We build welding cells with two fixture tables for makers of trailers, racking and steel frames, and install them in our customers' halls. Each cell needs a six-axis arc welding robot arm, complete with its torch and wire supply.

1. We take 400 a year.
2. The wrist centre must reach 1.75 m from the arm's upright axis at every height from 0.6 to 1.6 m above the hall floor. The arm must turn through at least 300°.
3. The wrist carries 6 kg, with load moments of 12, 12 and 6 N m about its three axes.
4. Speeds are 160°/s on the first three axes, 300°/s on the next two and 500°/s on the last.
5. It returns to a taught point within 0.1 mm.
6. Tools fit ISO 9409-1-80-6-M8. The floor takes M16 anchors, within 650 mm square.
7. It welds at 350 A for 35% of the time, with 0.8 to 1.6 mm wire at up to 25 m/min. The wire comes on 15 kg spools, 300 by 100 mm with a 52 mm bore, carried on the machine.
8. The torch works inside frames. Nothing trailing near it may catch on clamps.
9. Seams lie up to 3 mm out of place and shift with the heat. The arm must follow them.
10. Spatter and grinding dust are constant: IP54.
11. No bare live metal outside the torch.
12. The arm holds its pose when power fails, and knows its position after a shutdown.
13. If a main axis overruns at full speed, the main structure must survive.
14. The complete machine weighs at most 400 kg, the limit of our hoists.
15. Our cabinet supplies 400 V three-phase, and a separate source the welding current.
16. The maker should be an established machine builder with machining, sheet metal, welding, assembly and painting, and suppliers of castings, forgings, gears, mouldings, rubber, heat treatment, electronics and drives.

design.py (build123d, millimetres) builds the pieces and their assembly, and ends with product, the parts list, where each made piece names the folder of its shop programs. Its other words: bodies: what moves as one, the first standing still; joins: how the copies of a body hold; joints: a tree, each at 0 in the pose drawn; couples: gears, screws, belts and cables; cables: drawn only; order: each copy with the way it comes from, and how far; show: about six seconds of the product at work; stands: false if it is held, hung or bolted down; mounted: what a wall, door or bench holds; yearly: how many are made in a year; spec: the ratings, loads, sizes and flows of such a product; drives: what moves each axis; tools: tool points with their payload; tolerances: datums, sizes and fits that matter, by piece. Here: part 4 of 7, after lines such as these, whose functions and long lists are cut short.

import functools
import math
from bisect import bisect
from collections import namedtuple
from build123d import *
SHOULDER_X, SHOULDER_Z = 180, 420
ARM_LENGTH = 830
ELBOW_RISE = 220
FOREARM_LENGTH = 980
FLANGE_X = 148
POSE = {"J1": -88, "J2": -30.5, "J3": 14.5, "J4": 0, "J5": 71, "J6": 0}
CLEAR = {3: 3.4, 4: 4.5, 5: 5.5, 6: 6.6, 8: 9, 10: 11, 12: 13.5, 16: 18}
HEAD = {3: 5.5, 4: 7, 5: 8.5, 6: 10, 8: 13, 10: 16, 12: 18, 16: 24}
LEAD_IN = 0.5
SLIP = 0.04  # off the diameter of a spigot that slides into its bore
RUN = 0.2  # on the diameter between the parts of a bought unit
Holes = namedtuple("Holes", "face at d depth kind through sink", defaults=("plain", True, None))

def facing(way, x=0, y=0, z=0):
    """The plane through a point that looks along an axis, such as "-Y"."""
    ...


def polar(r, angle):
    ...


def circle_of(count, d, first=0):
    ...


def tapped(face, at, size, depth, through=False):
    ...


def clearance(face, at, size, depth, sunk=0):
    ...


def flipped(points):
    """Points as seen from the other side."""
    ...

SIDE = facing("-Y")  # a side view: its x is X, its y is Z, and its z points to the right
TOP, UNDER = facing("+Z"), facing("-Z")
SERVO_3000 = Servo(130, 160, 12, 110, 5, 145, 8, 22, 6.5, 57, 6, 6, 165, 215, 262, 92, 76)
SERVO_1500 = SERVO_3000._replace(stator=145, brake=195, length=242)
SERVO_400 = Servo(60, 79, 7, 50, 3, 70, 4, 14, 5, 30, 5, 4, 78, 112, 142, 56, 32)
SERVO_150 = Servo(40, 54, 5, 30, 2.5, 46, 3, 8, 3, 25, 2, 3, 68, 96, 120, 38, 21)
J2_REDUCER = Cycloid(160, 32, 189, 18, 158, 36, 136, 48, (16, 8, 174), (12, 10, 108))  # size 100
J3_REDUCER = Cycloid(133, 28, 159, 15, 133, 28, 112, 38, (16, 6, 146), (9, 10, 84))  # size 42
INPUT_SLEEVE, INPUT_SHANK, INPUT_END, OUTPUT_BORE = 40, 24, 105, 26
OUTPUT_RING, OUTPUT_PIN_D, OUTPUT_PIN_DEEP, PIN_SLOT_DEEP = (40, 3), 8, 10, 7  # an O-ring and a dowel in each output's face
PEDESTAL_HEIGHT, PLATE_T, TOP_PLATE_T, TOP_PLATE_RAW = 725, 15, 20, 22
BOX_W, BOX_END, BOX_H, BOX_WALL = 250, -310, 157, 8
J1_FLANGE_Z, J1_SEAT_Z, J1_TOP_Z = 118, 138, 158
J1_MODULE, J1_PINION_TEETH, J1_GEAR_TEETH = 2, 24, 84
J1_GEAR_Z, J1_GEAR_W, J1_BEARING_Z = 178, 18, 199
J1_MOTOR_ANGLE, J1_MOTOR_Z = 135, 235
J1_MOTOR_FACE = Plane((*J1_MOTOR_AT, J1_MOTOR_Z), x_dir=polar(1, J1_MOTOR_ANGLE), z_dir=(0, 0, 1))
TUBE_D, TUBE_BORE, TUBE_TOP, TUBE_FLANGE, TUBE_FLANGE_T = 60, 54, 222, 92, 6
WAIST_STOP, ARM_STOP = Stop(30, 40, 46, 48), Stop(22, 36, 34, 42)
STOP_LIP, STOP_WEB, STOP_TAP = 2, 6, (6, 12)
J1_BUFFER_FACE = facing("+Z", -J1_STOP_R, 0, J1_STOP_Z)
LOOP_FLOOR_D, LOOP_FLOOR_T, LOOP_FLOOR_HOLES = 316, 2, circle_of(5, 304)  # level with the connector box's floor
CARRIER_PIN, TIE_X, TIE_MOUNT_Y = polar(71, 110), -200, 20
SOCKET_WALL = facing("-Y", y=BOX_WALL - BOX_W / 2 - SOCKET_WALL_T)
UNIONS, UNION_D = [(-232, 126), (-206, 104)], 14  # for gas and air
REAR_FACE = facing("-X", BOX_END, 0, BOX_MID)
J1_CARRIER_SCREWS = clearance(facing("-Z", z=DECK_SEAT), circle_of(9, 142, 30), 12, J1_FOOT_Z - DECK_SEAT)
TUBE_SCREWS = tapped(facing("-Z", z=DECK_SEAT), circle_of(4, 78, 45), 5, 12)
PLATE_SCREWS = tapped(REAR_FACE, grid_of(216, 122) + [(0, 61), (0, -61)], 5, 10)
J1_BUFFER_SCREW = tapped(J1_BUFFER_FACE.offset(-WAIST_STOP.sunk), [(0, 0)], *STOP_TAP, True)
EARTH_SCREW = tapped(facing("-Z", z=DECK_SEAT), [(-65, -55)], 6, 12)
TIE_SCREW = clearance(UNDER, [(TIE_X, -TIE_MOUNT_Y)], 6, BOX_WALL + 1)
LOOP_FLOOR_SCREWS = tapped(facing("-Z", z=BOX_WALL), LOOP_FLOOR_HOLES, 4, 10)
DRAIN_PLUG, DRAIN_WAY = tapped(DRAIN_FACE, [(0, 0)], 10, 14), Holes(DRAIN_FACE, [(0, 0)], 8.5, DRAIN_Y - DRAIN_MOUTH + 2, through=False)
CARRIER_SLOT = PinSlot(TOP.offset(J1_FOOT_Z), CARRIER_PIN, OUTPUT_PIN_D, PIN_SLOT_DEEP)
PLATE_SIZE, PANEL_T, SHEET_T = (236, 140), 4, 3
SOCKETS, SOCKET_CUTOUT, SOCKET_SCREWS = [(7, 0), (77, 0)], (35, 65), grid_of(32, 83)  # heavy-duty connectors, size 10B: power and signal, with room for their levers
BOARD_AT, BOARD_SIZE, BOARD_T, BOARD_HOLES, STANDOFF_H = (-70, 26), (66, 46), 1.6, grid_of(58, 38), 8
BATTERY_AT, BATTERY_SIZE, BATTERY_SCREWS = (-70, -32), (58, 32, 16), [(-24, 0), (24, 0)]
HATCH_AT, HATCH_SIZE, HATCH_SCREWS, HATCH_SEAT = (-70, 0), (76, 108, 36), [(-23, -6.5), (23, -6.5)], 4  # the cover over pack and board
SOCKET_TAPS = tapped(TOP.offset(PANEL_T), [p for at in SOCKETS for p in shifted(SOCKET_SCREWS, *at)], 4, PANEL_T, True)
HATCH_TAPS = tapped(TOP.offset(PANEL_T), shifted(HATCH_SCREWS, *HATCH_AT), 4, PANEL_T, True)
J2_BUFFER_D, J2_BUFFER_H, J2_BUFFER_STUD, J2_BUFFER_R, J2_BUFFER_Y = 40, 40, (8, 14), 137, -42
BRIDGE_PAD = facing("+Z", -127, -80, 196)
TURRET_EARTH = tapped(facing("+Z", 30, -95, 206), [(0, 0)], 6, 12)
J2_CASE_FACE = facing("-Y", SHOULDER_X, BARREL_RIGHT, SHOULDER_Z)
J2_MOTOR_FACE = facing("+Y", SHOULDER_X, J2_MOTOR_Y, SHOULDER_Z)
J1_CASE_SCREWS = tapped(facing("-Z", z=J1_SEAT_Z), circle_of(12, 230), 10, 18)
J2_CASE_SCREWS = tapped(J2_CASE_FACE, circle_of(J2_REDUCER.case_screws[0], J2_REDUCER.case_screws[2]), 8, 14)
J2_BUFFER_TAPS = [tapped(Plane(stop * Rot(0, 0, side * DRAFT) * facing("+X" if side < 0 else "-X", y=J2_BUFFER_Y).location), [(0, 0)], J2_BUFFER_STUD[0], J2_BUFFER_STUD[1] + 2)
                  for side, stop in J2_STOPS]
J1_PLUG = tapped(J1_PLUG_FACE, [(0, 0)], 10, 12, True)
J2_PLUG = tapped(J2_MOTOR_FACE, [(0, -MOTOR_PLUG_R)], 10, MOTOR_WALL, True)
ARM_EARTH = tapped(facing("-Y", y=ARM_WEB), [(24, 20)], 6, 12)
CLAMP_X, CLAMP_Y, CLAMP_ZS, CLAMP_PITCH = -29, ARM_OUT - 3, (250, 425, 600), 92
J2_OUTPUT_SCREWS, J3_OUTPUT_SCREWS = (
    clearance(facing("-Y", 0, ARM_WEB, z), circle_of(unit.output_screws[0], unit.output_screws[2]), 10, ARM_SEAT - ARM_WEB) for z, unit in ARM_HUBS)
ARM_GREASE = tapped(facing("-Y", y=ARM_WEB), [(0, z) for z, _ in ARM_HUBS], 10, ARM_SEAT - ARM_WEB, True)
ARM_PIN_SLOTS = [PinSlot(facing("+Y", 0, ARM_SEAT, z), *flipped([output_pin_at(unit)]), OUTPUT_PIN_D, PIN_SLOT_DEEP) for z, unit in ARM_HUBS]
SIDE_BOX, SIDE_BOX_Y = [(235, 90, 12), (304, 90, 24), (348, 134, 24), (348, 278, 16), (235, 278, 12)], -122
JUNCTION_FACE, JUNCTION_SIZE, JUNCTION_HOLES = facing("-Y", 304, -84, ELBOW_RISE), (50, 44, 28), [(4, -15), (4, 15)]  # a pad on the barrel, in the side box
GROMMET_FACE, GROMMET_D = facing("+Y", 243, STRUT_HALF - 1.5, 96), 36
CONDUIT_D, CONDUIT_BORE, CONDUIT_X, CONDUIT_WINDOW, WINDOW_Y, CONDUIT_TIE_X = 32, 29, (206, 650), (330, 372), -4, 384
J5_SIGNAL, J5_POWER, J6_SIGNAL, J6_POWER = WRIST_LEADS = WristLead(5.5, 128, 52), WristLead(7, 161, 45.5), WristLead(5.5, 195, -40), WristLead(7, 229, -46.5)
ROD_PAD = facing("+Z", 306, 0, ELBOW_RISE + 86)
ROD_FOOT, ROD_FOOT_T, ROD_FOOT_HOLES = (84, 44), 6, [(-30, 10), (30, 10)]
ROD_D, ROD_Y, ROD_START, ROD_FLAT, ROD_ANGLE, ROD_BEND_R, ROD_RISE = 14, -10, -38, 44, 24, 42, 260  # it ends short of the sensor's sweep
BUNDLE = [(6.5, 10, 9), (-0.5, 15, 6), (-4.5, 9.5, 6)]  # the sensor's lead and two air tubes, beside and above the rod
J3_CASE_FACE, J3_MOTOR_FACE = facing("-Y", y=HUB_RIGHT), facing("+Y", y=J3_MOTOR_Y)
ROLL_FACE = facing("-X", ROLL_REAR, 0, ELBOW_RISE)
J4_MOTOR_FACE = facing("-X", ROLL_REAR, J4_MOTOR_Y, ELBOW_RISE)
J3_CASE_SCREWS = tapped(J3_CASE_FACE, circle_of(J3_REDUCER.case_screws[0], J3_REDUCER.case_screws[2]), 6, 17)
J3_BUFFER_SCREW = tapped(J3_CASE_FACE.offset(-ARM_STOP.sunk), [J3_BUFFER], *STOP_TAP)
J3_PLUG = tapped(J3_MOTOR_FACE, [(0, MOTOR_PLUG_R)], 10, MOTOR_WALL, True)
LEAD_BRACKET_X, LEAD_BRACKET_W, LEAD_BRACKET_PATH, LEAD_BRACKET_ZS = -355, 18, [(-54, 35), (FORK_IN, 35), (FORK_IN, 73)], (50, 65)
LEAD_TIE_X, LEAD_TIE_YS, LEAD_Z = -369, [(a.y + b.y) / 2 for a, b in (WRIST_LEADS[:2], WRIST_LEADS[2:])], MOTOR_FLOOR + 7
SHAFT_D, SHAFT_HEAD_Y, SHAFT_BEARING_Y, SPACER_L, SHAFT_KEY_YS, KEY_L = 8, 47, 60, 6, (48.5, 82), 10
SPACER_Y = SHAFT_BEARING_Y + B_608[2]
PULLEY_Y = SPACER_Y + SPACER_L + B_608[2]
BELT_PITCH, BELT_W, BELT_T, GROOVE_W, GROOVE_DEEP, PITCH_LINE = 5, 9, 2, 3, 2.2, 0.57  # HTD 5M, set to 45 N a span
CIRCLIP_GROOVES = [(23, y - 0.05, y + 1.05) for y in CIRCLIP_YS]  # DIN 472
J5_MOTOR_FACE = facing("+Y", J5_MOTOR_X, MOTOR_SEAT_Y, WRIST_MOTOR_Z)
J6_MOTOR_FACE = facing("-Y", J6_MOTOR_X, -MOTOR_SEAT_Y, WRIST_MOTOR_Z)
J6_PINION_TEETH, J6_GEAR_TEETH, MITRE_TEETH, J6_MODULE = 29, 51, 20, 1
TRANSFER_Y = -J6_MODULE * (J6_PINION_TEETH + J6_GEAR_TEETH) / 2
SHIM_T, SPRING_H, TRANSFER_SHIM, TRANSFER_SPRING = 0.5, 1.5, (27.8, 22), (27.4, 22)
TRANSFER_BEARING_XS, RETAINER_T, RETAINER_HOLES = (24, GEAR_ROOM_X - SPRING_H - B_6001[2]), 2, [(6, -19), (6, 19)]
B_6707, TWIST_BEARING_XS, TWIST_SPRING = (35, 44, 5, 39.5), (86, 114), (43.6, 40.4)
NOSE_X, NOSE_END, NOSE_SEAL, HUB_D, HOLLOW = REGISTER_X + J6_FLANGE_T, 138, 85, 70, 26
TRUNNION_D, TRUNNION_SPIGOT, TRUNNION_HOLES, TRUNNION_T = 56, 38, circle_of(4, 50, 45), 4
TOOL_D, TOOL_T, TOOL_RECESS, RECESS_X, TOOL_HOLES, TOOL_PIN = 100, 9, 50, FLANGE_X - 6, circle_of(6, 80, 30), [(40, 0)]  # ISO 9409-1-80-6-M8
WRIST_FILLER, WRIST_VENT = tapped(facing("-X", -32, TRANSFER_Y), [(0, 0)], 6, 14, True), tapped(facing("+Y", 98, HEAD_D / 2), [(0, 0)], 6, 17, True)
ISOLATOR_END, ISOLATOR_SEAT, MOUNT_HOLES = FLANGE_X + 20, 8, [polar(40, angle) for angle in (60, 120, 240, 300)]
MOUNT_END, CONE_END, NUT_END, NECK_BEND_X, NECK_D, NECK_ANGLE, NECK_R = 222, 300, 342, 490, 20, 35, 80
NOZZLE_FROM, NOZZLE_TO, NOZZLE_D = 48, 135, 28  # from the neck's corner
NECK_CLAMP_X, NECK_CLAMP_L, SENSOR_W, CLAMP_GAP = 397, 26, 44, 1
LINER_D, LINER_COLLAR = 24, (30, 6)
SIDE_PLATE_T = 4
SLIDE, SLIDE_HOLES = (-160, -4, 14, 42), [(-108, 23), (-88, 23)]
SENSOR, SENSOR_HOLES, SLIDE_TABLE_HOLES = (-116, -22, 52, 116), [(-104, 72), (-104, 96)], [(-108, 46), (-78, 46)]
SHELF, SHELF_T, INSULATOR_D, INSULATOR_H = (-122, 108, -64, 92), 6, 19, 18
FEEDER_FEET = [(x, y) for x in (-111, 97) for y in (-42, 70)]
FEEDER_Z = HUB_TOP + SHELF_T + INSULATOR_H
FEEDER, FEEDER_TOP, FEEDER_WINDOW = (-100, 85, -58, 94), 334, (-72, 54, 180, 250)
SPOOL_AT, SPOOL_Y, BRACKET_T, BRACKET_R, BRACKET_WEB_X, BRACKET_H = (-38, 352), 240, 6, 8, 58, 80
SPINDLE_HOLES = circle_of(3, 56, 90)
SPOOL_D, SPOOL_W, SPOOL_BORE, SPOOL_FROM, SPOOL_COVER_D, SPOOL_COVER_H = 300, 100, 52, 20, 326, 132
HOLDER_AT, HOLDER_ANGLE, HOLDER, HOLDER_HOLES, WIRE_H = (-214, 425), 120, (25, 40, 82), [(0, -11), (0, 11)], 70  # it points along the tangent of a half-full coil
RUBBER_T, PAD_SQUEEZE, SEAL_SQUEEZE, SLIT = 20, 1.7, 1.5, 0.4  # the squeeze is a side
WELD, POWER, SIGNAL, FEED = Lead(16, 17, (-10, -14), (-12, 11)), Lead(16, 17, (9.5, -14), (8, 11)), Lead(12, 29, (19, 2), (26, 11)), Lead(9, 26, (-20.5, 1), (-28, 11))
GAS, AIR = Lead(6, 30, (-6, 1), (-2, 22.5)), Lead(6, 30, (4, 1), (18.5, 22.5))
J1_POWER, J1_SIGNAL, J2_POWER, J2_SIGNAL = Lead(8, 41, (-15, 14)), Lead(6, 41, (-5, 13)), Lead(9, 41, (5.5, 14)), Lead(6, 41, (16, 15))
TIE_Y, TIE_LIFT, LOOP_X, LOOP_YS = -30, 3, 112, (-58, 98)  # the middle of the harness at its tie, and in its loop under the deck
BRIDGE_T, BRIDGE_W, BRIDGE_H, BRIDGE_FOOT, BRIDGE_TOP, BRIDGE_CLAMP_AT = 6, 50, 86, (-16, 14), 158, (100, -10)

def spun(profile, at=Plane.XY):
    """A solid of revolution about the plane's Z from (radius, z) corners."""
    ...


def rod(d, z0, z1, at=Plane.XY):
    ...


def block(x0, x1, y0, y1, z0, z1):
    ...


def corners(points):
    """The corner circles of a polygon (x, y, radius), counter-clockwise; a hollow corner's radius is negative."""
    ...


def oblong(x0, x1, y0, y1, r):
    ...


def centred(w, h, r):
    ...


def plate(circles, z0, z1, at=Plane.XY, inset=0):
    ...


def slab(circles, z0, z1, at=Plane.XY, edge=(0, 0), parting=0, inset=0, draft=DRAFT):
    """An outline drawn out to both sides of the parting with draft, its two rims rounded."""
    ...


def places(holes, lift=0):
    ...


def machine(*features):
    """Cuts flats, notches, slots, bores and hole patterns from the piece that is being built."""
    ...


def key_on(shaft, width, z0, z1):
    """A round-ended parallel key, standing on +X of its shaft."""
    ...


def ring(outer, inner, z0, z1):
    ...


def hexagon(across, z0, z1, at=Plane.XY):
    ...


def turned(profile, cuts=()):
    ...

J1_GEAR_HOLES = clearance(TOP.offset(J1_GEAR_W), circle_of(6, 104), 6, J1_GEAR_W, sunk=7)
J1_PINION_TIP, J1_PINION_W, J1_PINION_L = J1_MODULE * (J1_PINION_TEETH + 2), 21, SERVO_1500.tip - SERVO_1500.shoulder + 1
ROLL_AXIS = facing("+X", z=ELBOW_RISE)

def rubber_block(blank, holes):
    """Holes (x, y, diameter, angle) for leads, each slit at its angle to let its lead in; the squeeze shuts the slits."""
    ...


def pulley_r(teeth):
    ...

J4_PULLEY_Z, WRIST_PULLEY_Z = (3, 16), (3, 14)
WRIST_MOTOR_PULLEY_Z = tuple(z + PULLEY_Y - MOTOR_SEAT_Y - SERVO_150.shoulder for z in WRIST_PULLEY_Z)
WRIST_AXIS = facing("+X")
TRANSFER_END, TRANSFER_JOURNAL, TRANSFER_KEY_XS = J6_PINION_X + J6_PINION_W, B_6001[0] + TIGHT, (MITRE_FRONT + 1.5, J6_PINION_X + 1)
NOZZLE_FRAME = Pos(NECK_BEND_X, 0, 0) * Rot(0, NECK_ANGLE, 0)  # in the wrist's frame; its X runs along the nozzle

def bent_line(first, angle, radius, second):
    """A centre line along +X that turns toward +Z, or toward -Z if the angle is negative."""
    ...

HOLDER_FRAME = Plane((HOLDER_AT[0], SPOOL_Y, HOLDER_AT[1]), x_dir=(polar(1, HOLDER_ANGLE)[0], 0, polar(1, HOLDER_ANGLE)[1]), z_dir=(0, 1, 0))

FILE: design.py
def make_belt(teeth, centre):
    """A toothed belt from a pulley at the origin to one at the centre."""
    wheels = [(0, 0, pulley_r(teeth[0]) + 0.02), (*centre, pulley_r(teeth[1]) + 0.02)]
    with BuildPart() as part:
        add(plate(wheels, 0, BELT_W, inset=-BELT_T))
        add(plate(wheels, 0, BELT_W), mode=Mode.SUBTRACT)
    return part.part


# ================================================================ bought: standard parts
def make_inner_ring(bore, outer, width, split):
    return turned([(bore / 2, 0), (split / 2, 0), (split / 2, width), (bore / 2, width)])


def make_outer_ring(bore, outer, width, split):
    return turned([((split + RUN) / 2, 0), (outer / 2 - 0.3, 0), (outer / 2, 0.3), (outer / 2, width - 0.3), (outer / 2 - 0.3, width), ((split + RUN) / 2, width)])


def make_floating_ring(bore, outer, width, split, inner):
    """A ring of a bearing that floats in its housing. Its balls, drawn as a ridge on the inner ring, keep the outer ring in place."""
    r, ball = (split if inner else split + RUN) / 2, (outer - split) / 6
    race = [(r, width), (r, 0.7 * width), (r + ball, 0.7 * width), (r + ball, 0.3 * width), (r, 0.3 * width), (r, 0)]
    return turned([(bore / 2, 0), (bore / 2, width), *race] if inner else [(outer / 2 - 0.3, 0), (outer / 2, 0.3), (outer / 2, width - 0.3), (outer / 2 - 0.3, width), *race])


def make_shaft_seal(shaft, outer, width):
    """A radial shaft seal, its lip drawn a little into the shaft."""
    r, lip, t = outer / 2, shaft / 2 - 0.1, width / 8
    return turned([(lip + 1.5 * t, 0), (r, 0), (r, width), (r - 2 * t, width), (r - 2 * t, 2 * t), (lip + 3 * t, 2 * t), (lip + 2.5 * t, 6.5 * t), (lip + t, 6.5 * t), (lip, 5 * t)])


@functools.cache
def make_screw(size, length):
    """ISO 4762"""
    r, head = size / 2, HEAD[size] / 2
    with BuildPart() as part:
        add(spun([(0, -length), (0.8 * r, -length), (r, 0.2 * r - length), (r, 0), (head, 0), (head, 0.9 * size), (head - 0.1 * size, size), (0, size)]))
        add(hexagon({3: 2.5, 4: 3, 5: 4, 6: 5, 8: 6, 10: 8, 12: 10}[size], 0.45 * size, size), mode=Mode.SUBTRACT)
    return part.part


def make_hex_bolt(length):
    with BuildPart() as part:
        add([rod(16, -length, 0), hexagon(24, 0, 10)])
    return part.part


def make_stud(length):
    return turned([(0, -length), (7.4, -length), (8, 0.6 - length), (8, 0), (0, 0)])


def make_nut():
    with BuildPart() as part:
        add(hexagon(24, 0, 14.8))
        add(rod(16, 0, 14.8), mode=Mode.SUBTRACT)
    return part.part


def make_ring(outer, inner, height):
    return turned([(inner / 2, 0), (outer / 2, 0), (outer / 2, height), (inner / 2, height)])


def make_pin(d, z0, z1):
    return turned([(0, z0), (0.4 * d, z0), (d / 2, z0 + 0.1 * d), (d / 2, z1 - 0.1 * d), (0.4 * d, z1), (0, z1)])

def make_grease_plug(size):
    with BuildPart() as part:
        add(make_pin(size, -size, 0))
        add(hexagon(size / 2, -0.4 * size, 0), mode=Mode.SUBTRACT)
    return part.part


def make_key():
    with BuildPart() as part:
        add(key_on(SHAFT_D, 2, 0, KEY_L))
    return part.part


def make_circlip():
    with BuildPart() as part:
        add(ring(CIRCLIP_GROOVES[0][0], 18, 0, 1))
        add(block(0, 12, -2, 2, 0, 1), mode=Mode.SUBTRACT)
    return part.part


def make_snap_ring(size):
    with BuildPart() as part:
        add(ring(size.groove + 2 * size.w, size.groove, 0, size.t))
        add(block(0, size.shaft, -2, 2, 0, size.t), mode=Mode.SUBTRACT)
    return part.part


def make_buffer(stop):
    return make_ring(stop.sleeve, stop.d, stop.high)


def make_shoulder_buffer():
    r, (stud, length) = J2_BUFFER_D / 2, J2_BUFFER_STUD
    return turned([(0, -length), (stud / 2, -length), (stud / 2, 0), (r, 0), (r, J2_BUFFER_H - 2), (r - 2, J2_BUFFER_H), (0, J2_BUFFER_H)])


def make_wave_spring(outer, inner):
    """One open turn with three waves, drawn a little into the faces that it presses."""
    t, bite, sections = 0.4, 0.15, []
    for angle in range(15, 360, 15):
        z = (SPRING_H - t) / 2 + ((SPRING_H - t) / 2 + bite) * math.sin(math.radians(3 * angle))
        sections.append(Wire.make_polygon([(*polar(d / 2, angle), z + dz) for d, dz in ((inner, 0), (outer, 0), (outer, t), (inner, t))]))
    with BuildPart() as part:
        add(Solid.make_loft(sections))
    return part.part


def make_blanking_plug():
    return turned([(0, -7), (6.5, -7), (7.1, -5), (7.1, 0), (9, 0), (9, 1), (7, 2.5), (0, 3)])


def make_end_cap():
    r = TRUNNION_SPIGOT / 2
    return turned([(0, 0), (r, 0), (r, 4), (r - 2, 4), (r - 2, 1.5), (0, 1.5)])


GROMMET_NECK, J4_LEADS = 7, [(-5, 0, 6.5), (5, 0, 5.5)]


def make_grommet():
    r, seat = GROMMET_D / 2 + 0.1, GROMMET_NECK
    blank = spun([(0, 0), (r - 0.6, 0), (r, 2), (r, seat), (25, seat), (25, seat + 3), (21, seat + 6), (0, seat + 8)])
    return rubber_block(blank, [(*lead, 90) for lead in J4_LEADS])


TORCH_CABLE_D, TORCH_PLUG_D = 18, 20


def make_sleeve_grommet(hole, wall, bore, brim):
    r, back = hole / 2 + 0.1, -wall
    return turned([(bore / 2, back - 2), (r - 0.6, back - 2), (r + 0.7, back), (r, back), (r, 0), (r + brim, 0), (r + brim, 2), (bore / 2, 2)])


def make_conduit_bush():
    """Its lip shuts the conduit round the torch cable against the arc's dust, and gives way to the cable's plug"""
    r, bore = CONDUIT_BORE / 2, TORCH_CABLE_D / 2
    return turned([(bore, -1), (r - 1, -8), (r, -7), (r, 0), (CONDUIT_D / 2, 0), (r, 2), (bore + 1.5, 2)])


def make_gland(thread, length, bore, height):
    with BuildPart() as part:
        add([rod(thread, -length, 0), hexagon(thread + 4, 0, 5), spun([(0, 5), (thread / 2 + 1, 5), (thread / 2 + 1, height - 5), (bore / 2 + 2, height), (0, height)])])
        add(rod(bore, -length, height), mode=Mode.SUBTRACT)
    return part.part


# ================================================================ bought: electrics
SOCKET_FLANGE_T, SOCKET_DEEP = 5, 14


def make_heavy_connector():
    """A bulkhead housing with its insert, and the floor cable's hood with a side entry."""
    w, h = SOCKET_CUTOUT
    with BuildPart() as part:
        add([plate(centred(43, 93, 4), 0, SOCKET_FLANGE_T), plate(centred(w - 1, h - 1, 3), -SOCKET_DEEP, 0), plate(centred(41, 73, 5), SOCKET_FLANGE_T, 28)])
        add(slab(centred(43, 73, 6), 28, 84, edge=(0, 5), parting=28, draft=3))
        add(rod(28, 25, 56, facing("+Y", z=58)))
        machine(clearance(TOP.offset(SOCKET_FLANGE_T), SOCKET_SCREWS, 4, SOCKET_FLANGE_T))
    return part.part


def make_panel_socket(d, lead):
    """Its lead is crimped into the barrel at its back."""
    r, tail = lead.d / 2 + 0.5, -SOCKET_DEEP - 6
    return turned([(0, -SOCKET_DEEP), (r, -SOCKET_DEEP), (r, tail), (r + 1.5, tail), (r + 1.5, -SOCKET_DEEP), (d / 2, -SOCKET_DEEP),
                   (d / 2, 0), (d / 2 + 5, 0), (d / 2 + 5, 6), (d / 2 + 1, 8), (d / 2 + 1, 22), (d / 2 - 4, 22), (d / 2 - 4, 6), (0, 6)])


def make_union():
    with BuildPart() as part:
        add([rod(UNION_D, -SOCKET_DEEP, 0), hexagon(17, 0, 5), rod(12, 5, 13)])
        add([rod(4, -SOCKET_DEEP, 0), rod(GAS.d, 0, 13)], mode=Mode.SUBTRACT)
    return part.part


def make_socket_nut(d):
    with BuildPart() as part:
        add(hexagon(d + 4, 0, 5))
        add(rod(d, 0, 5), mode=Mode.SUBTRACT)
    return part.part


LUG_T, LUG_L, LUG_D = 1, 17, 5


def make_earth_lug():
    with BuildPart() as part:
        add([plate([(0, 0, 6), (-8, 0, 2)], 0, LUG_T), rod(LUG_D, -LUG_L, -7, facing("+X", z=LUG_D / 2))])
        add(rod(6.4, 0, LUG_T), mode=Mode.SUBTRACT)
    return part.part


INSULATOR_TAP = tapped(TOP.offset(INSULATOR_H), [(0, 0)], 6, 9, True)


def make_insulator():
    """Its stud and its threaded insert don't meet, so no current passes from the feeder's drive to its case, or from the case to the arm."""
    with BuildPart() as part:
        add([hexagon(INSULATOR_D, 0, INSULATOR_H), rod(6, -SHELF_T, 0)])
        machine(INSULATOR_TAP)
    return part.part


JUNCTION_SEATS = clearance(TOP.offset(JUNCTION_SIZE[2]), JUNCTION_HOLES, 4, JUNCTION_SIZE[2])
BATTERY_HOLES = clearance(TOP.offset(BATTERY_SIZE[2]), BATTERY_SCREWS, 3, BATTERY_SIZE[2])


def make_battery_cover():
    """Two screws take it off; the pack is then changed from outside."""
    (w, h, deep), wall = HATCH_SIZE, 2
    with BuildPart() as part:
        add(slab(centred(w, h, 4), 0, deep, edge=(0, 2), draft=0.5))
        add(plate(centred(w, h, 4), 0, deep - wall, inset=wall), mode=Mode.SUBTRACT)
        add([rod(12, 0, deep - 1, TOP.shift_origin((*at, 0))) for at in HATCH_SCREWS])
        machine(clearance(TOP.offset(deep), HATCH_SCREWS, 4, deep, sunk=deep - HATCH_SEAT))
    return part.part


def cased(size, holes):
    with BuildPart() as part:
        add(plate(centred(*size[:2], 3), 0, size[2]))
        machine(holes)
    return part.part


def make_cable_tie():
    bundle = [(0, 0, ROD_D / 2), *((y, z, d / 2 + 0.3) for y, z, d in BUNDLE)]
    with BuildPart() as part:
        add(plate(bundle, -6, 6, inset=-1.2))
        add(plate(bundle, -6, 6), mode=Mode.SUBTRACT)
    return part.part


def make_lead_tie(bundle):
    with BuildPart() as part:
        add(plate(bundle, -2.4, 2.4, inset=-1.2))
        add(plate(bundle, -2.4, 2.4), mode=Mode.SUBTRACT)
    return part.part


CONDUIT_BUNDLE = [(0, 0, CONDUIT_D / 2), *((*polar((CONDUIT_D + lead.d) / 2, lead.angle), lead.d / 2 + 0.3) for lead in WRIST_LEADS)]
BRACKET_BUNDLE = oblong(-7, 7, LEAD_Z - 3.8, LEAD_BRACKET_PATH[0][1] + SHEET_T, 1)
TIE_MOUNT_H = 16
TIE_TAP = tapped(UNDER.offset(-BOX_WALL), TIE_SCREW.at, 6, TIE_MOUNT_H, True)


def make_harness_tie():
    """A strap round the harness, on a mount on the connector box's floor; it stands in the base's frame."""
    bundle = [(TIE_Y + lead.tube[0], lead.low + TIE_LIFT, lead.d / 2 + 0.3) for lead in (WELD, POWER, SIGNAL, J2_SIGNAL, J2_POWER, J1_POWER, FEED)]
    with BuildPart() as part:
        add([plate(bundle, TIE_X - 4, TIE_X + 4, WRIST_AXIS, inset=-1.8), block(TIE_X - 4, TIE_X + 4, TIE_Y + 8, TIE_MOUNT_Y, BOX_WALL, BOX_WALL + 4),
             rod(13, BOX_WALL, BOX_WALL + TIE_MOUNT_H, TOP.shift_origin((TIE_X, TIE_MOUNT_Y, 0)))])
        add(plate(bundle, TIE_X - 4, TIE_X + 4, WRIST_AXIS), mode=Mode.SUBTRACT)
        machine(TIE_TAP)
    return part.part


# ================================================================ bought: welding gear
MOUNT_T, TORCH_SOCKET_X, SWITCH_SOCKET = 11, 190, (-39, 0, MOUNT_END + 10)
MOUNT_TAPS = tapped(TOP.offset(ISOLATOR_END), MOUNT_HOLES, 6, 11)


def spigot_at(x):
    """The back of a flange whose spigot enters the recess behind it, as the start of a profile."""
    r = (TOOL_RECESS - SLIP) / 2
    return [(HOLLOW / 2, x - 3), (r - LEAD_IN, x - 3), (r, x - 2.5), (r, x)]


def make_insulating_flange():
    """Its sunk screws and its inserts don't meet, so no welding current reaches the wrist."""
    return turned([*spigot_at(FLANGE_X), (TOOL_D / 2, FLANGE_X), (TOOL_D / 2, ISOLATOR_END), (TOOL_RECESS / 2, ISOLATOR_END), (TOOL_RECESS / 2, ISOLATOR_END - 4), (HOLLOW / 2, ISOLATOR_END - 4)],
                  [clearance(MOUNT_TAPS.face, TOOL_HOLES, 8, ISOLATOR_END - FLANGE_X, sunk=ISOLATOR_END - FLANGE_X - ISOLATOR_SEAT), MOUNT_TAPS,
                   Holes(UNDER.offset(-FLANGE_X), TOOL_PIN, 8.03, 9, through=False)])


def make_collision_mount():
    seat, (y, z, end) = ISOLATOR_END + MOUNT_T, SWITCH_SOCKET
    with BuildPart() as part:
        add(spun([*spigot_at(ISOLATOR_END), (47, ISOLATOR_END), (47, seat), (45, seat + 2), (45, MOUNT_END - 5), (43, MOUNT_END), (HOLLOW / 2, MOUNT_END)]))
        add(rod(8, MOUNT_END - 2, end, TOP.shift_origin((y, z, 0))))
        machine(Holes(TOP.offset(MOUNT_END), MOUNT_HOLES, CLEAR[6], MOUNT_END - ISOLATOR_END, sink=(12, MOUNT_END - seat)))
    return part.part


def make_torch_body():
    with BuildPart() as part:
        add(spun([(4, TORCH_SOCKET_X), (13, TORCH_SOCKET_X), (13, MOUNT_END), (33, MOUNT_END), (33, MOUNT_END + 22), (23, CONE_END - 14), (22, CONE_END), (4, CONE_END)]))
        add(rod(9, 20, 42, facing("+Y", z=MOUNT_END + 38)).rotate(Axis.Z, -60))
    return part.part


def make_torch_nut():
    with BuildPart() as part:
        add(spun([(NECK_D / 2, CONE_END), (24, CONE_END), (26, CONE_END + 3), (26, NUT_END - 10), (19, NUT_END), (NECK_D / 2, NUT_END)]))
        add([rod(8, CONE_END, NUT_END, TOP.shift_origin((*p, 0))) for p in circle_of(10, 56)], mode=Mode.SUBTRACT)
    return part.part


def make_torch_neck():
    cut = NECK_R * math.tan(math.radians(NECK_ANGLE / 2))
    with BuildPart() as part:
        section = Face(Wire.make_circle(NECK_D / 2, Plane.YZ), [Wire.make_circle(4, Plane.YZ)])
        add(Solid.sweep(section, bent_line(NECK_BEND_X - CONE_END - cut, -NECK_ANGLE, NECK_R, NOZZLE_FROM + 20 - cut)))
    return part.part


def make_neck_liner():
    """The slit bush that insulates the sensor's clamp from the torch; its collars keep spatter from bridging it."""
    bore, half, (collar, wide) = (NECK_D + SLIP) / 2, (NECK_CLAMP_L + RUN) / 2, LINER_COLLAR
    with BuildPart() as part:
        add(spun([(bore, -half - wide), (collar / 2, -half - wide), (collar / 2, -half), (LINER_D / 2, -half),
                  (LINER_D / 2, half), (collar / 2, half), (collar / 2, half + wide), (bore, half + wide)], WRIST_AXIS))
        add(block(-half - wide, half + wide, 0, collar, -CLAMP_GAP / 2, CLAMP_GAP / 2), mode=Mode.SUBTRACT)
    return part.part


def make_gas_nozzle():
    r = NOZZLE_D / 2
    return turned([(NECK_D / 2, NOZZLE_FROM), (r - 2, NOZZLE_FROM), (r + 1, NOZZLE_FROM + 4), (r + 1, NOZZLE_FROM + 18), (r, NOZZLE_FROM + 20), (r, NOZZLE_TO - 22), (r - 3, NOZZLE_TO),
                   (8, NOZZLE_TO), (NECK_D / 2, NOZZLE_TO - 22)])


def make_contact_tip():
    start = NOZZLE_FROM + 20
    with BuildPart() as part:
        add(spun([(2, start), (7, start), (7, start + 26), (4, start + 30), (4, NOZZLE_TO - 7), (2.5, NOZZLE_TO - 1), (0.7, NOZZLE_TO - 1), (0.7, start + 24), (2, start + 22)]))
        add(rod(2, -8, 8, facing("+X", z=start + 14)), mode=Mode.SUBTRACT)
    return part.part


def side_taps(points):
    return [tapped(facing("-Y", y=-SENSOR_W / 2), points, 4, 8), tapped(facing("+Y", y=SENSOR_W / 2), flipped(points), 4, 8)]


SLIDE_PORTS, SENSOR_PORTS, SWITCH_PORT, PORT_H = (21, 34), (70, 102), (-13, 86), 14


def make_sensor_slide():
    u0, u1, v0, v1 = SLIDE
    with BuildPart() as part:
        add([plate(oblong(u0, u1, v0, v1 - 2, 2), -SENSOR_W / 2, SENSOR_W / 2, SIDE), plate(oblong(SENSOR[0], -70, v1 - 3, SENSOR[2], 1), -SENSOR_W / 2, SENSOR_W / 2, SIDE)])
        add([rod(9, u0 - PORT_H, u0, facing("+X", z=v)) for v in SLIDE_PORTS])
        machine(*side_taps(SLIDE_HOLES + SLIDE_TABLE_HOLES))
    return part.part


def make_seam_sensor():
    with BuildPart() as part:
        add(plate(oblong(*SENSOR, 4), -SENSOR_W / 2, SENSOR_W / 2, SIDE))
        add([rod(d, SENSOR[0] - PORT_H, SENSOR[0], facing("+X", z=v)) for d, v in zip((14, 9), SENSOR_PORTS)])
        add(rod(8, SENSOR[0] - PORT_H, SENSOR[0], facing("+X", 0, *SWITCH_PORT)))
        machine(*side_taps(SENSOR_HOLES))
    return part.part


def make_sensor_window():
    _, u, v0, v1 = SENSOR
    with BuildPart() as part:
        add(plate(oblong(u, u + 20, v0 + 2, v1 - 2, 2), 1 - SENSOR_W / 2, SENSOR_W / 2 - 1, SIDE))
        add(block(u + 6, u + 20, -12, 12, v0 + 12, v1 - 12), mode=Mode.SUBTRACT)
    return part.part


# The feeder's parts stand in the elbow's frame.
FEEDER_BASE_T, FEEDER_SKIN, FEEDER_SOCKETS, FEEDER_INLET_X, FEEDER_OUTLET_X = 7, 2, (165, 205, 232, 255), -165, 172
FEEDER_SOCKET_X, FEEDER_SOCKET_Y, TORCH_PLUG_X = 66, FEEDER[2] - 14, 146
OUTLET_SCREW_X, SLEEVE_BORE, SLEEVE_X = 132, 36, (FEEDER[1] + 2, FEEDER_OUTLET_X + 2)  # the sleeve overlaps the outlet's bush and ends short of the roll belt cover
DOOR_HINGE, DOOR_HINGE_XS, DOOR_LATCH_X = facing("+X", 0, 20, FEEDER_TOP + 3), (-52, 38), -8
# The drive is live with the wire: it stands on two insulators, and all that leads to it passes the case in bushes
FEED_DRIVE_Z, WELD_LUG_Y, BUSH_WALL = FEEDER_Z + FEEDER_BASE_T + INSULATOR_H, -30, 3
FEED_DRIVE_TAPS = tapped(facing("-Z", y=-16, z=FEED_DRIVE_Z), [(-38, 0), (32, 0)], 6, 8)
FEED_GUIDE_TAPS = [tapped(facing(way, x, 0, ELBOW_RISE), [(0, 0)], 10, 9, True) for way, x in (("-X", -72), ("+X", 54))]
SENSOR_SOCKET = (FEEDER[1] + 12, -44, 282)
WELD_ENTRY, GAS_NIPPLE = facing("-Y", FEEDER_SOCKET_X, FEEDER[2] + 2, FEEDER_SOCKETS[0]), facing("+X", FEEDER[1], 20, 172)
FEED_ROLLS = [(x, ELBOW_RISE + z) for x in (-34, 16) for z in (-19, 19)]


def feeder_end_view(grow):
    _, _, y0, y1 = FEEDER
    return corners([(y0 - grow + 2, FEEDER_Z + 2, 0), (y1 - 2 + grow, FEEDER_Z + 2, 0), (y1 - 2 + grow, FEEDER_TOP - 20, 6), (y1 - 20, FEEDER_TOP - 2 + grow, 6), (y0 - grow + 2, FEEDER_TOP - 2 + grow, 4)])


def make_feeder_case():
    x0, x1, y0, y1 = FEEDER
    floor = FEEDER_Z + FEEDER_BASE_T
    with BuildPart() as part:
        add(plate(feeder_end_view(0), x0 + 2, x1 - 2, WRIST_AXIS))
        add(plate(feeder_end_view(-FEEDER_SKIN), x0 + 4, x1 - 4, WRIST_AXIS), mode=Mode.SUBTRACT)
        add(block(x0 + 4, x1 - 4, 20, y1, floor, FEEDER_TOP), mode=Mode.SUBTRACT)
        add(plate(oblong(SHELF[0], SHELF[1], y0, y1 - 3, 6), FEEDER_Z, floor))
        add([rod(22, -y0 - 3, -FEEDER_SOCKET_Y, facing("-Y", FEEDER_SOCKET_X, 0, z)) for z in FEEDER_SOCKETS[1:]] + [block(x1 - 3, SENSOR_SOCKET[0], -54, -30, SENSOR_SOCKET[2] - 9, SENSOR_SOCKET[2] + 12)])
        add([block(x0 + 20, 10, y0, y0 + 5, z, z + 5) for z in range(270, 315, 14)] + [rod(12 + 2 * BUSH_WALL, x0, 0, ROLL_AXIS), rod(28 + 2 * BUSH_WALL, 0, x1, ROLL_AXIS)], mode=Mode.SUBTRACT)
        add(rod(WELD.d + 2 * BUSH_WALL, -5, 1, WELD_ENTRY), mode=Mode.SUBTRACT)
        add([hexagon(14, -2, 6, GAS_NIPPLE), rod(10, 6, 24, GAS_NIPPLE), plate(oblong(x0 - 8, x0 + 3, y0 + 8, 12, 3), FEEDER_TOP - 16, FEEDER_TOP - 2)])
        add([block(x + side * 19 - 3, x + side * 19 + 3, 6, 13, FEEDER_TOP - 3, FEEDER_TOP + 5) for x in DOOR_HINGE_XS for side in (-1, 1)])
        add([rod(4, x - 16, x + 16, DOOR_HINGE) for x in DOOR_HINGE_XS])
        add([plate([(10, 3, 2.5), (20, 3, 2.5)], x + side * 19 - 3, x + side * 19 + 3, facing("+X", z=FEEDER_TOP)) for x in DOOR_HINGE_XS for side in (-1, 1)])
        add([block(DOOR_LATCH_X - 8, DOOR_LATCH_X + 8, y1 - 4, y1 + 8, FEEDER_Z, floor), block(DOOR_LATCH_X - 8, DOOR_LATCH_X + 8, y1 + 5, y1 + 8, floor, floor + 10)])
        machine(clearance(TOP.offset(floor), FEEDER_FEET, 6, FEEDER_BASE_T), clearance(FEED_DRIVE_TAPS.face.offset(FEED_DRIVE_Z - FEEDER_Z), FEED_DRIVE_TAPS.at, 6, FEEDER_BASE_T))
    return part.part


def make_feeder_door():
    x0, x1, _, y1 = FEEDER
    w0, w1, z0, z1 = FEEDER_WINDOW
    middle, low = (x0 + x1) / 2, FEEDER_Z + FEEDER_BASE_T + 2
    with BuildPart() as part:
        add(plate(feeder_end_view(2), x0, x1, WRIST_AXIS) & block(x0, x1, 14, y1, low, FEEDER_TOP))
        add([plate(feeder_end_view(0), x0 + 2, x1 - 2, WRIST_AXIS)], mode=Mode.SUBTRACT)
        add(block(x0, x1, 0, y1 - 22, low, FEEDER_TOP - 24), mode=Mode.SUBTRACT)
        add(plate(oblong(w0, w1, z0, z1, 5), -y1, 3 - y1, SIDE) - rod(36, -y1, 3 - y1, facing("-Y", middle, 0, z0)), mode=Mode.SUBTRACT)
        add([rod(8, x - 16, x + 16, DOOR_HINGE) for x in DOOR_HINGE_XS] + [block(DOOR_LATCH_X - 8, DOOR_LATCH_X + 8, y1, y1 + 5, low, z0 + 4)])
        add(slab(centred(18, 24, 4), 0, 7, facing("+Y", DOOR_LATCH_X, y1 + 5, z0 - 12), (0, 2)))
        add([rod(4, x - 16, x + 16, DOOR_HINGE) for x in DOOR_HINGE_XS], mode=Mode.SUBTRACT)
    return part.part


def make_feeder_bush(bore, length):
    """Takes a live part through the case's wall, and sheathes it for this length outside."""
    r, back = bore / 2 + BUSH_WALL, -FEEDER_SKIN
    return turned([(bore / 2, back - 2), (r + 3, back - 2), (r + 3, back), (r, back), (r, 0), (r + 3, 0), (r + 3, 2), (r, 3), (r, length), (bore / 2, length)])


def make_feeder_window():
    with BuildPart() as part:
        add(plate(oblong(*FEEDER_WINDOW, 5), 2 - FEEDER[3], 4 - FEEDER[3], SIDE, inset=-5))
    return part.part


def make_feeder_drive():
    """The roll plate with its pancake motor, four rolls, wire guides and two pressure knobs."""
    with BuildPart() as part:
        add([plate(oblong(-74, 54, FEED_DRIVE_Z, 292, 3), 10, 22, SIDE), rod(104, 22, 48, facing("-Y", -9, 0, 212))])
        add([block(x - 7, x + 7, -10, 10, ELBOW_RISE - 12, 268) for x in (-65, 47)] + [rod(18, 268, 304, TOP.shift_origin((x, 0, 0))) for x in (-65, 47)])
        add([spun([(0, -12), (18.5, -12), (18.5, -1), (17.9, 0), (18.5, 1), (18.5, 8), (8, 8), (8, 13), (0, 13)], facing("+Y", x, 0, z)) for x, z in FEED_ROLLS])
        add(rod(3, -80, -50, ROLL_AXIS) + rod(3, 36, 60, ROLL_AXIS), mode=Mode.SUBTRACT)
        machine(FEED_DRIVE_TAPS, *FEED_GUIDE_TAPS)
    return part.part


def make_feeder_inlet():
    return turned([(1.5, FEEDER_INLET_X), (6, FEEDER_INLET_X), (6, -72), (5, -72), (5, -64), (1.5, -64)])


def make_feeder_outlet():
    """The torch cable is pushed in from the wrist; its slim plug slides into this socket, and the thumb screw locks it. The welding lead ends on its lug."""
    lug = FEEDER_SOCKETS[0] - ELBOW_RISE
    with BuildPart() as part:
        add(spun([(1.5, 46), (5, 46), (5, 54), (14, 54), (14, 96), (18, 96), (18, 116), (14, 118), (14, TORCH_PLUG_X), (12.5, FEEDER_OUTLET_X),
                  (TORCH_PLUG_D / 2, FEEDER_OUTLET_X), (TORCH_PLUG_D / 2, TORCH_PLUG_X), (1.5, TORCH_PLUG_X)]))
        add(spun([(0, 12), (3, 12), (3, 30), (0, 30)], facing("+Y", z=OUTLET_SCREW_X)))
        add([block(-6, 0, lug, -12, FEEDER_SOCKET_X - 8, FEEDER_SOCKET_X + 8), rod(WELD.d + 2, WELD_LUG_Y, 0, facing("+X", 0, lug, FEEDER_SOCKET_X))])
    return part.part


def make_outlet_sleeve():
    """Insulates the live outlet from the case to the torch cable; the thumb screw's knob reaches into its hole."""
    r, plug, (start, end) = SLEEVE_BORE / 2, TORCH_PLUG_D / 2, SLEEVE_X
    out = r + BUSH_WALL
    return turned([(r, start), (out, start), (out, end), (plug, end), (plug, FEEDER_OUTLET_X), (r, FEEDER_OUTLET_X)],
                  [Holes(facing("+Y", 0, out + 1, OUTLET_SCREW_X), [(0, 0)], 10.4, BUSH_WALL + 2)])


def make_outlet_knob():
    """Covers the thumb screw, which is live, down into the sleeve."""
    return turned([(3, 18.5), (5, 18.5), (5, 24), (7, 24), (7, 33), (0, 33), (0, 30), (3, 30)])


# The spool's parts have their z along its axis, from the bracket.
SPINDLE_TAPS = tapped(UNDER, SPINDLE_HOLES, 8, 12, True)
SPOOL_END, COVER_BACK, COVER_LATCHES, WIRE_PORT = SPOOL_FROM + SPOOL_W, 12, (20, 110, 290), 36
SPOUT_D, SPOUT_MOUTH, SPOUT_GAP = WIRE_PORT + 8, 12, 6  # the spout round the live wire stops 1 short of the eyelet, so that the cover lifts off
WIRE_MOUTH = HOLDER_FRAME.from_local_coords((-HOLDER[0] / 2, 0, WIRE_H))
WIRE_SLOT = Plane((WIRE_MOUTH.X - SPOOL_AT[0], SPOOL_AT[1] - WIRE_MOUTH.Z, WIRE_H), z_dir=(HOLDER_FRAME.x_dir.X, -HOLDER_FRAME.x_dir.Z, 0))


def make_spool_spindle():
    return turned([(0, 0), (38, 0), (38, COVER_BACK), (12, COVER_BACK), (12, 80), (17, 80), (17, 92), (0, 92)], [SPINDLE_TAPS])


def make_spool_hub():
    gap = RUN / 2
    return turned([(12 + gap, 16), (45, 16), (45, SPOOL_FROM), (SPOOL_BORE / 2 - 0.2, SPOOL_FROM), (SPOOL_BORE / 2 - 0.2, SPOOL_END + 7), (17 + gap, SPOOL_END + 7), (17 + gap, 80), (12 + gap, 80)])


def make_spool_nut():
    return turned([(SPOOL_BORE / 2 - 0.2, SPOOL_END), (44, SPOOL_END), (44, SPOOL_END + 4), (36, SPOOL_END + 8), (SPOOL_BORE / 2 - 0.2, SPOOL_END + 8)])


def make_spool_basket():
    wire, faces = 4, (SPOOL_FROM + 2, SPOOL_END - 2)
    with BuildPart() as part:
        add([ring(outer, inner, z - 2, z + 2) for z in faces for outer, inner in ((SPOOL_D, SPOOL_D - 2 * wire), (SPOOL_BORE + 16, SPOOL_BORE))])
        spokes = [block(SPOOL_BORE / 2 + 4, SPOOL_D / 2 - 2, -2, 2, z - 2, z + 2) for z in faces] + [block(90, 93.9, -2, 2, *faces)]
        add([spoke.rotate(Axis.Z, 25 + 45 * k) for k in range(8) for spoke in spokes])
    return part.part


def make_wire_coil():
    return turned([(94, SPOOL_FROM + 4), (140, SPOOL_FROM + 4), (140, SPOOL_END - 4), (94, SPOOL_END - 4)])


def make_spool_cover_back():
    r = SPOOL_COVER_D / 2
    return turned([(13, COVER_BACK), (r + 4, COVER_BACK), (r + 4, COVER_BACK + 3), (13, COVER_BACK + 3)])


def make_spool_cover():
    r, low, high = SPOOL_COVER_D / 2, COVER_BACK + 3, SPOOL_COVER_H
    with BuildPart() as part:
        add(spun([(r - 2.5, low), (r + 4, low), (r + 4, low + 3), (r, low + 3), (r - 3, high - 8), (r - 11, high), (0, high), (0, high - 2.5), (r - 12, high - 2.5), (r - 5.5, high - 9)]))
        add([plate(oblong(r - 2, r + 7, -11, 11, 2), low, low + 14).rotate(Axis.Z, angle) for angle in COVER_LATCHES])
        add(rod(WIRE_PORT, -70, 0, WIRE_SLOT), mode=Mode.SUBTRACT)
    return part.part


def make_wire_spout():
    """Encloses the live wire between the cover's port and the conduit; it is glued to the cover's outside."""
    r, low, high, end = SPOOL_COVER_D / 2, COVER_BACK + 6, SPOOL_COVER_H - 8, -SPOUT_GAP
    with BuildPart() as part:
        add(rod(SPOUT_D, -60, end, WIRE_SLOT) - spun([(0, low), (r, low), (r - 3, high), (0, high)]))
        add([rod(WIRE_PORT, -70, end - 2, WIRE_SLOT), rod(SPOUT_MOUTH, end - 10, 0, WIRE_SLOT)], mode=Mode.SUBTRACT)
    return part.part


def make_wire_eyelet():
    """Its flared mouth takes the wire from any layer and from both edges of the coil."""
    with BuildPart() as part:
        add(ring(10, 4, 0, 5))
        fillet(part.edges().filter_by(GeomType.CIRCLE).group_by(Axis.Z)[-1].sort_by(SortBy.RADIUS)[0], 2.5)
    return part.part


# ================================================================ where the pieces stand
def on(frame, plane=TOP, z=0, spin=0):
    return frame * plane.location * Pos(0, 0, z) * Rot(0, 0, spin)


def seats(frame, holes, lift=0):
    return [frame * place for place in places(holes, lift)]


def spread(frame, points, z=0):
    return [frame * Pos(x, y, z) for x, y in points]


FLIP = Rot(180, 0, 0)
FLOOR = Pos(0, 0, 0)
STAND = Pos(0, 0, PEDESTAL_HEIGHT) * Rot(0, 0, -90)
TURRET = STAND * Rot(0, 0, POSE["J1"])
LOWER = TURRET * Pos(SHOULDER_X, 0, SHOULDER_Z) * Rot(0, POSE["J2"], 0)
ELBOW = LOWER * Pos(0, 0, ARM_LENGTH) * Rot(0, POSE["J3"], 0)
FOREARM = ELBOW * Pos(FOREARM_LENGTH, 0, ELBOW_RISE) * Rot(POSE["J4"], 0, 0)
WRIST = FOREARM * Rot(0, POSE["J5"], 0)
TOOL = WRIST * Rot(POSE["J6"], 0, 0)

REAR, BOX_SIDE = on(STAND, REAR_FACE), on(STAND, SOCKET_WALL)
BOARD, BATTERY, HATCH = REAR * Pos(*BOARD_AT, STANDOFF_H), REAR * Pos(*BATTERY_AT, PANEL_T), REAR * Pos(*HATCH_AT, PANEL_T)
CENTRE_GEAR = on(TURRET, z=J1_GEAR_Z, spin=J1_MOTOR_ANGLE)
J1_MOTOR = on(TURRET, J1_MOTOR_FACE, spin=180) * FLIP
J1_ROTOR = on(J1_MOTOR, spin=180 / J1_PINION_TEETH)
J2_MOTOR, J2_CASE = on(TURRET, J2_MOTOR_FACE, spin=180) * FLIP, on(TURRET, J2_CASE_FACE)
J3_MOTOR, J3_CASE = on(ELBOW, J3_MOTOR_FACE) * FLIP, on(ELBOW, J3_CASE_FACE)
BRIDGE = on(TURRET, BRIDGE_PAD)
BRIDGE_CLAMP = BRIDGE * Pos(*BRIDGE_CLAMP_AT, BRIDGE_H)
BARREL, ROLL = on(ELBOW, ROLL_AXIS), on(ELBOW, ROLL_AXIS, spin=POSE["J4"])
GUARD, LEAD_BRACKET = on(BARREL, z=CONDUIT_X[0]), FOREARM * Pos(LEAD_BRACKET_X, 0, 0)
J4_MOTOR, J4_PULLEY = on(ELBOW, J4_MOTOR_FACE), on(ELBOW, ROLL_FACE, SERVO_400.shoulder)
LID, JUNCTION = on(ELBOW, facing("-Y", y=SIDE_BOX_Y)), on(ELBOW, JUNCTION_FACE)
ROD_BASE = on(ELBOW, ROD_PAD)
ROD = ROD_BASE * Pos(ROD_START, ROD_Y, ROD_FOOT_T + ROD_D / 2)
ROD_SLOPE = ROD * Pos(ROD_FLAT, 0, ROD_BEND_R) * Rot(0, -ROD_ANGLE, 0) * Pos(0, 0, -ROD_BEND_R)
J5_MOTOR, J6_MOTOR = on(FOREARM, J5_MOTOR_FACE), on(FOREARM, J6_MOTOR_FACE, spin=180)
LEFT_FORK, RIGHT_FORK = on(FOREARM, facing("+Y")), on(FOREARM, SIDE)
LEFT_LEG, RIGHT_LEG = on(WRIST, facing("+Y")), on(WRIST, SIDE)
J6_SHAFT = on(RIGHT_LEG, spin=180 / MITRE_TEETH)
TRANSFER = on(WRIST, facing("+X", y=TRANSFER_Y))
HEAD_AXIS, TOOL_AXIS = on(WRIST, WRIST_AXIS), on(TOOL, WRIST_AXIS)
NECK_CLAMP, NOZZLE = TOOL * Pos(NECK_CLAMP_X, 0, 0), TOOL * NOZZLE_FRAME
RIGHT_PLATE, LEFT_PLATE = facing("-Y", y=-SENSOR_W / 2), facing("-Y", y=SENSOR_W / 2 + SIDE_PLATE_T)
SPOOL = on(TURRET, facing("+Y", SPOOL_AT[0], SPOOL_Y, SPOOL_AT[1]))
CONDUIT_HOLDER = on(TURRET, HOLDER_FRAME)

MAIN_MOTORS, WRIST_MOTORS, WRIST_SHAFTS = (J1_MOTOR, J3_MOTOR), (J5_MOTOR, J6_MOTOR), (LEFT_FORK, J6_SHAFT)
MOTOR_PULLEYS, WRIST_PULLEYS = [on(motor, z=SERVO_150.shoulder) for motor in WRIST_MOTORS], [on(shaft, z=PULLEY_Y) for shaft in WRIST_SHAFTS]
WRIST_DISCS = [on(place, z=WRIST_MOTOR_PULLEY_Z[1]) for place in MOTOR_PULLEYS] + [on(place, z=WRIST_PULLEY_Z[1]) for place in WRIST_PULLEYS]
SHAFT_BEARINGS = [on(shaft, z=y) for shaft in WRIST_SHAFTS for y in (SHAFT_BEARING_Y, SPACER_Y + SPACER_L)]
TRANSFER_BEARINGS, TWIST_BEARINGS = [on(TRANSFER, z=x) for x in TRANSFER_BEARING_XS], [on(HEAD_AXIS, z=x) for x in TWIST_BEARING_XS]
KEYS = [on(shaft, z=y) for shaft in WRIST_SHAFTS for y in SHAFT_KEY_YS] + [on(TRANSFER, z=x) for x in TRANSFER_KEY_XS]
WAIST_BUFFER = on(STAND, J1_BUFFER_FACE)
SHOULDER_BUFFERS, ELBOW_BUFFER = [on(TURRET, holes.face) for holes in J2_BUFFER_TAPS], seats(ELBOW, J3_BUFFER_SCREW, ARM_STOP.sunk)[0]
OUTPUT_PINS = [on(link, slot.face) * Pos(*slot.at, OUTPUT_PIN_DEEP) * FLIP for link, slot in zip((STAND, LOWER, LOWER), (CARRIER_SLOT, *ARM_PIN_SLOTS))]

CLAMPS = [BRIDGE_CLAMP] + [on(LOWER, facing("-Y", CLAMP_X, CLAMP_Y, z)) for z in CLAMP_ZS]
CLAMP_PADS = [on(on(clamp, spin=180 * (k > 0)), SIDE, -RUBBER_T / 2) for k, clamp in enumerate(CLAMPS)]
GREASE_PLUGS = seats(TURRET, J1_PLUG) + seats(STAND, DRAIN_PLUG) + seats(TURRET, J2_PLUG) + seats(LOWER, ARM_GREASE) + seats(ELBOW, J3_PLUG)
WRIST_PLUGS = seats(WRIST, WRIST_FILLER, -2) + seats(WRIST, WRIST_VENT, -2)
EARTHS = [seats(STAND, EARTH_SCREW)[0], on(TURRET, TURRET_EARTH.face, spin=90), on(seats(LOWER, ARM_EARTH)[0], spin=90)]
TIES, ARCH_FROM, ARCH = (70, 190, ROD_RISE - 15), 313, 515
WASHER_T, OUTPUT_WASHER_T, BELT_Z = 3, 2, 1
ANCHOR_L = 45  # only what stands above the floor


def motor_seats(motor, servo):
    return spread(motor * FLIP, circle_of(4, servo.circle, 45), servo.flange)


def both_sides(frame, points):
    """Screws through a side plate, on the left and on the right."""
    out = SENSOR_W / 2 + SIDE_PLATE_T
    return spread(on(frame, facing("+Y")), flipped(points), out), spread(on(frame, SIDE), points, out)


# ISO 4762 screws, class 12.9 at the reducers: size, length, and where their heads bear
SCREWS = {
    "Carrier screw": (12, 40, seats(STAND, J1_CARRIER_SCREWS)),
    "Tube screw": (5, 16, seats(STAND, TUBE_SCREWS, TUBE_FLANGE_T)),
    "Connector plate screw, thread lock": (5, 12, seats(STAND, PLATE_SCREWS, PANEL_T)),
    "Earth screw": (6, 10, [on(earth, z=LUG_T) for earth in EARTHS]),
    "Harness tie screw": (6, 20, seats(STAND, TIE_SCREW)),
    "Connector screw": (4, 10, seats(REAR, SOCKET_TAPS, SOCKET_FLANGE_T)),
    "Board screw": (3, 8, spread(BOARD, BOARD_HOLES, BOARD_T)),
    "Battery screw": (3, 20, seats(BATTERY, BATTERY_HOLES)),
    "Battery cover screw": (4, 8, seats(REAR, HATCH_TAPS, HATCH_SEAT)),
    "Loop floor screw, thread lock": (4, 10, seats(STAND, LOOP_FLOOR_SCREWS, LOOP_FLOOR_T)),
    "Waist stop screw": (STOP_TAP[0], 16, seats(STAND, J1_BUFFER_SCREW, STOP_WEB)),
    "Buffer screw": (STOP_TAP[0], 16, seats(ELBOW, J3_BUFFER_SCREW, STOP_WEB)),
    "J1 case screw": (10, 35, seats(TURRET, J1_CASE_SCREWS, J1_SEAT_Z - J1_FLANGE_Z)),
    "Centre gear screw, thread lock": (6, 20, seats(CENTRE_GEAR, J1_GEAR_HOLES, -J1_GEAR_HOLES.sink[1])),
    "J1 motor screw": (8, 25, motor_seats(J1_MOTOR, SERVO_1500)),
    "Pinion screw, thread lock": (6, 16, [on(J1_ROTOR, z=SERVO_1500.shoulder + J1_PINION_L + SHEET_T)]),
    "J2 case screw": (8, 30, seats(TURRET, J2_CASE_SCREWS, J2_REDUCER.flange_t)),
    "J2 motor screw": (8, 25, motor_seats(J2_MOTOR, SERVO_3000)),
    "Input gear screw, thread lock": (6, 60, [on(motor, z=INPUT_END) for motor in (J2_MOTOR, J3_MOTOR)]),
    "J2 output screw": (10, 40, seats(LOWER, J2_OUTPUT_SCREWS, OUTPUT_WASHER_T)),
    "J3 output screw": (10, 40, seats(LOWER, J3_OUTPUT_SCREWS, OUTPUT_WASHER_T)),
    "J3 case screw": (6, 30, seats(ELBOW, J3_CASE_SCREWS, J3_REDUCER.flange_t)),
    "J3 motor screw": (8, 25, motor_seats(J3_MOTOR, SERVO_1500)),
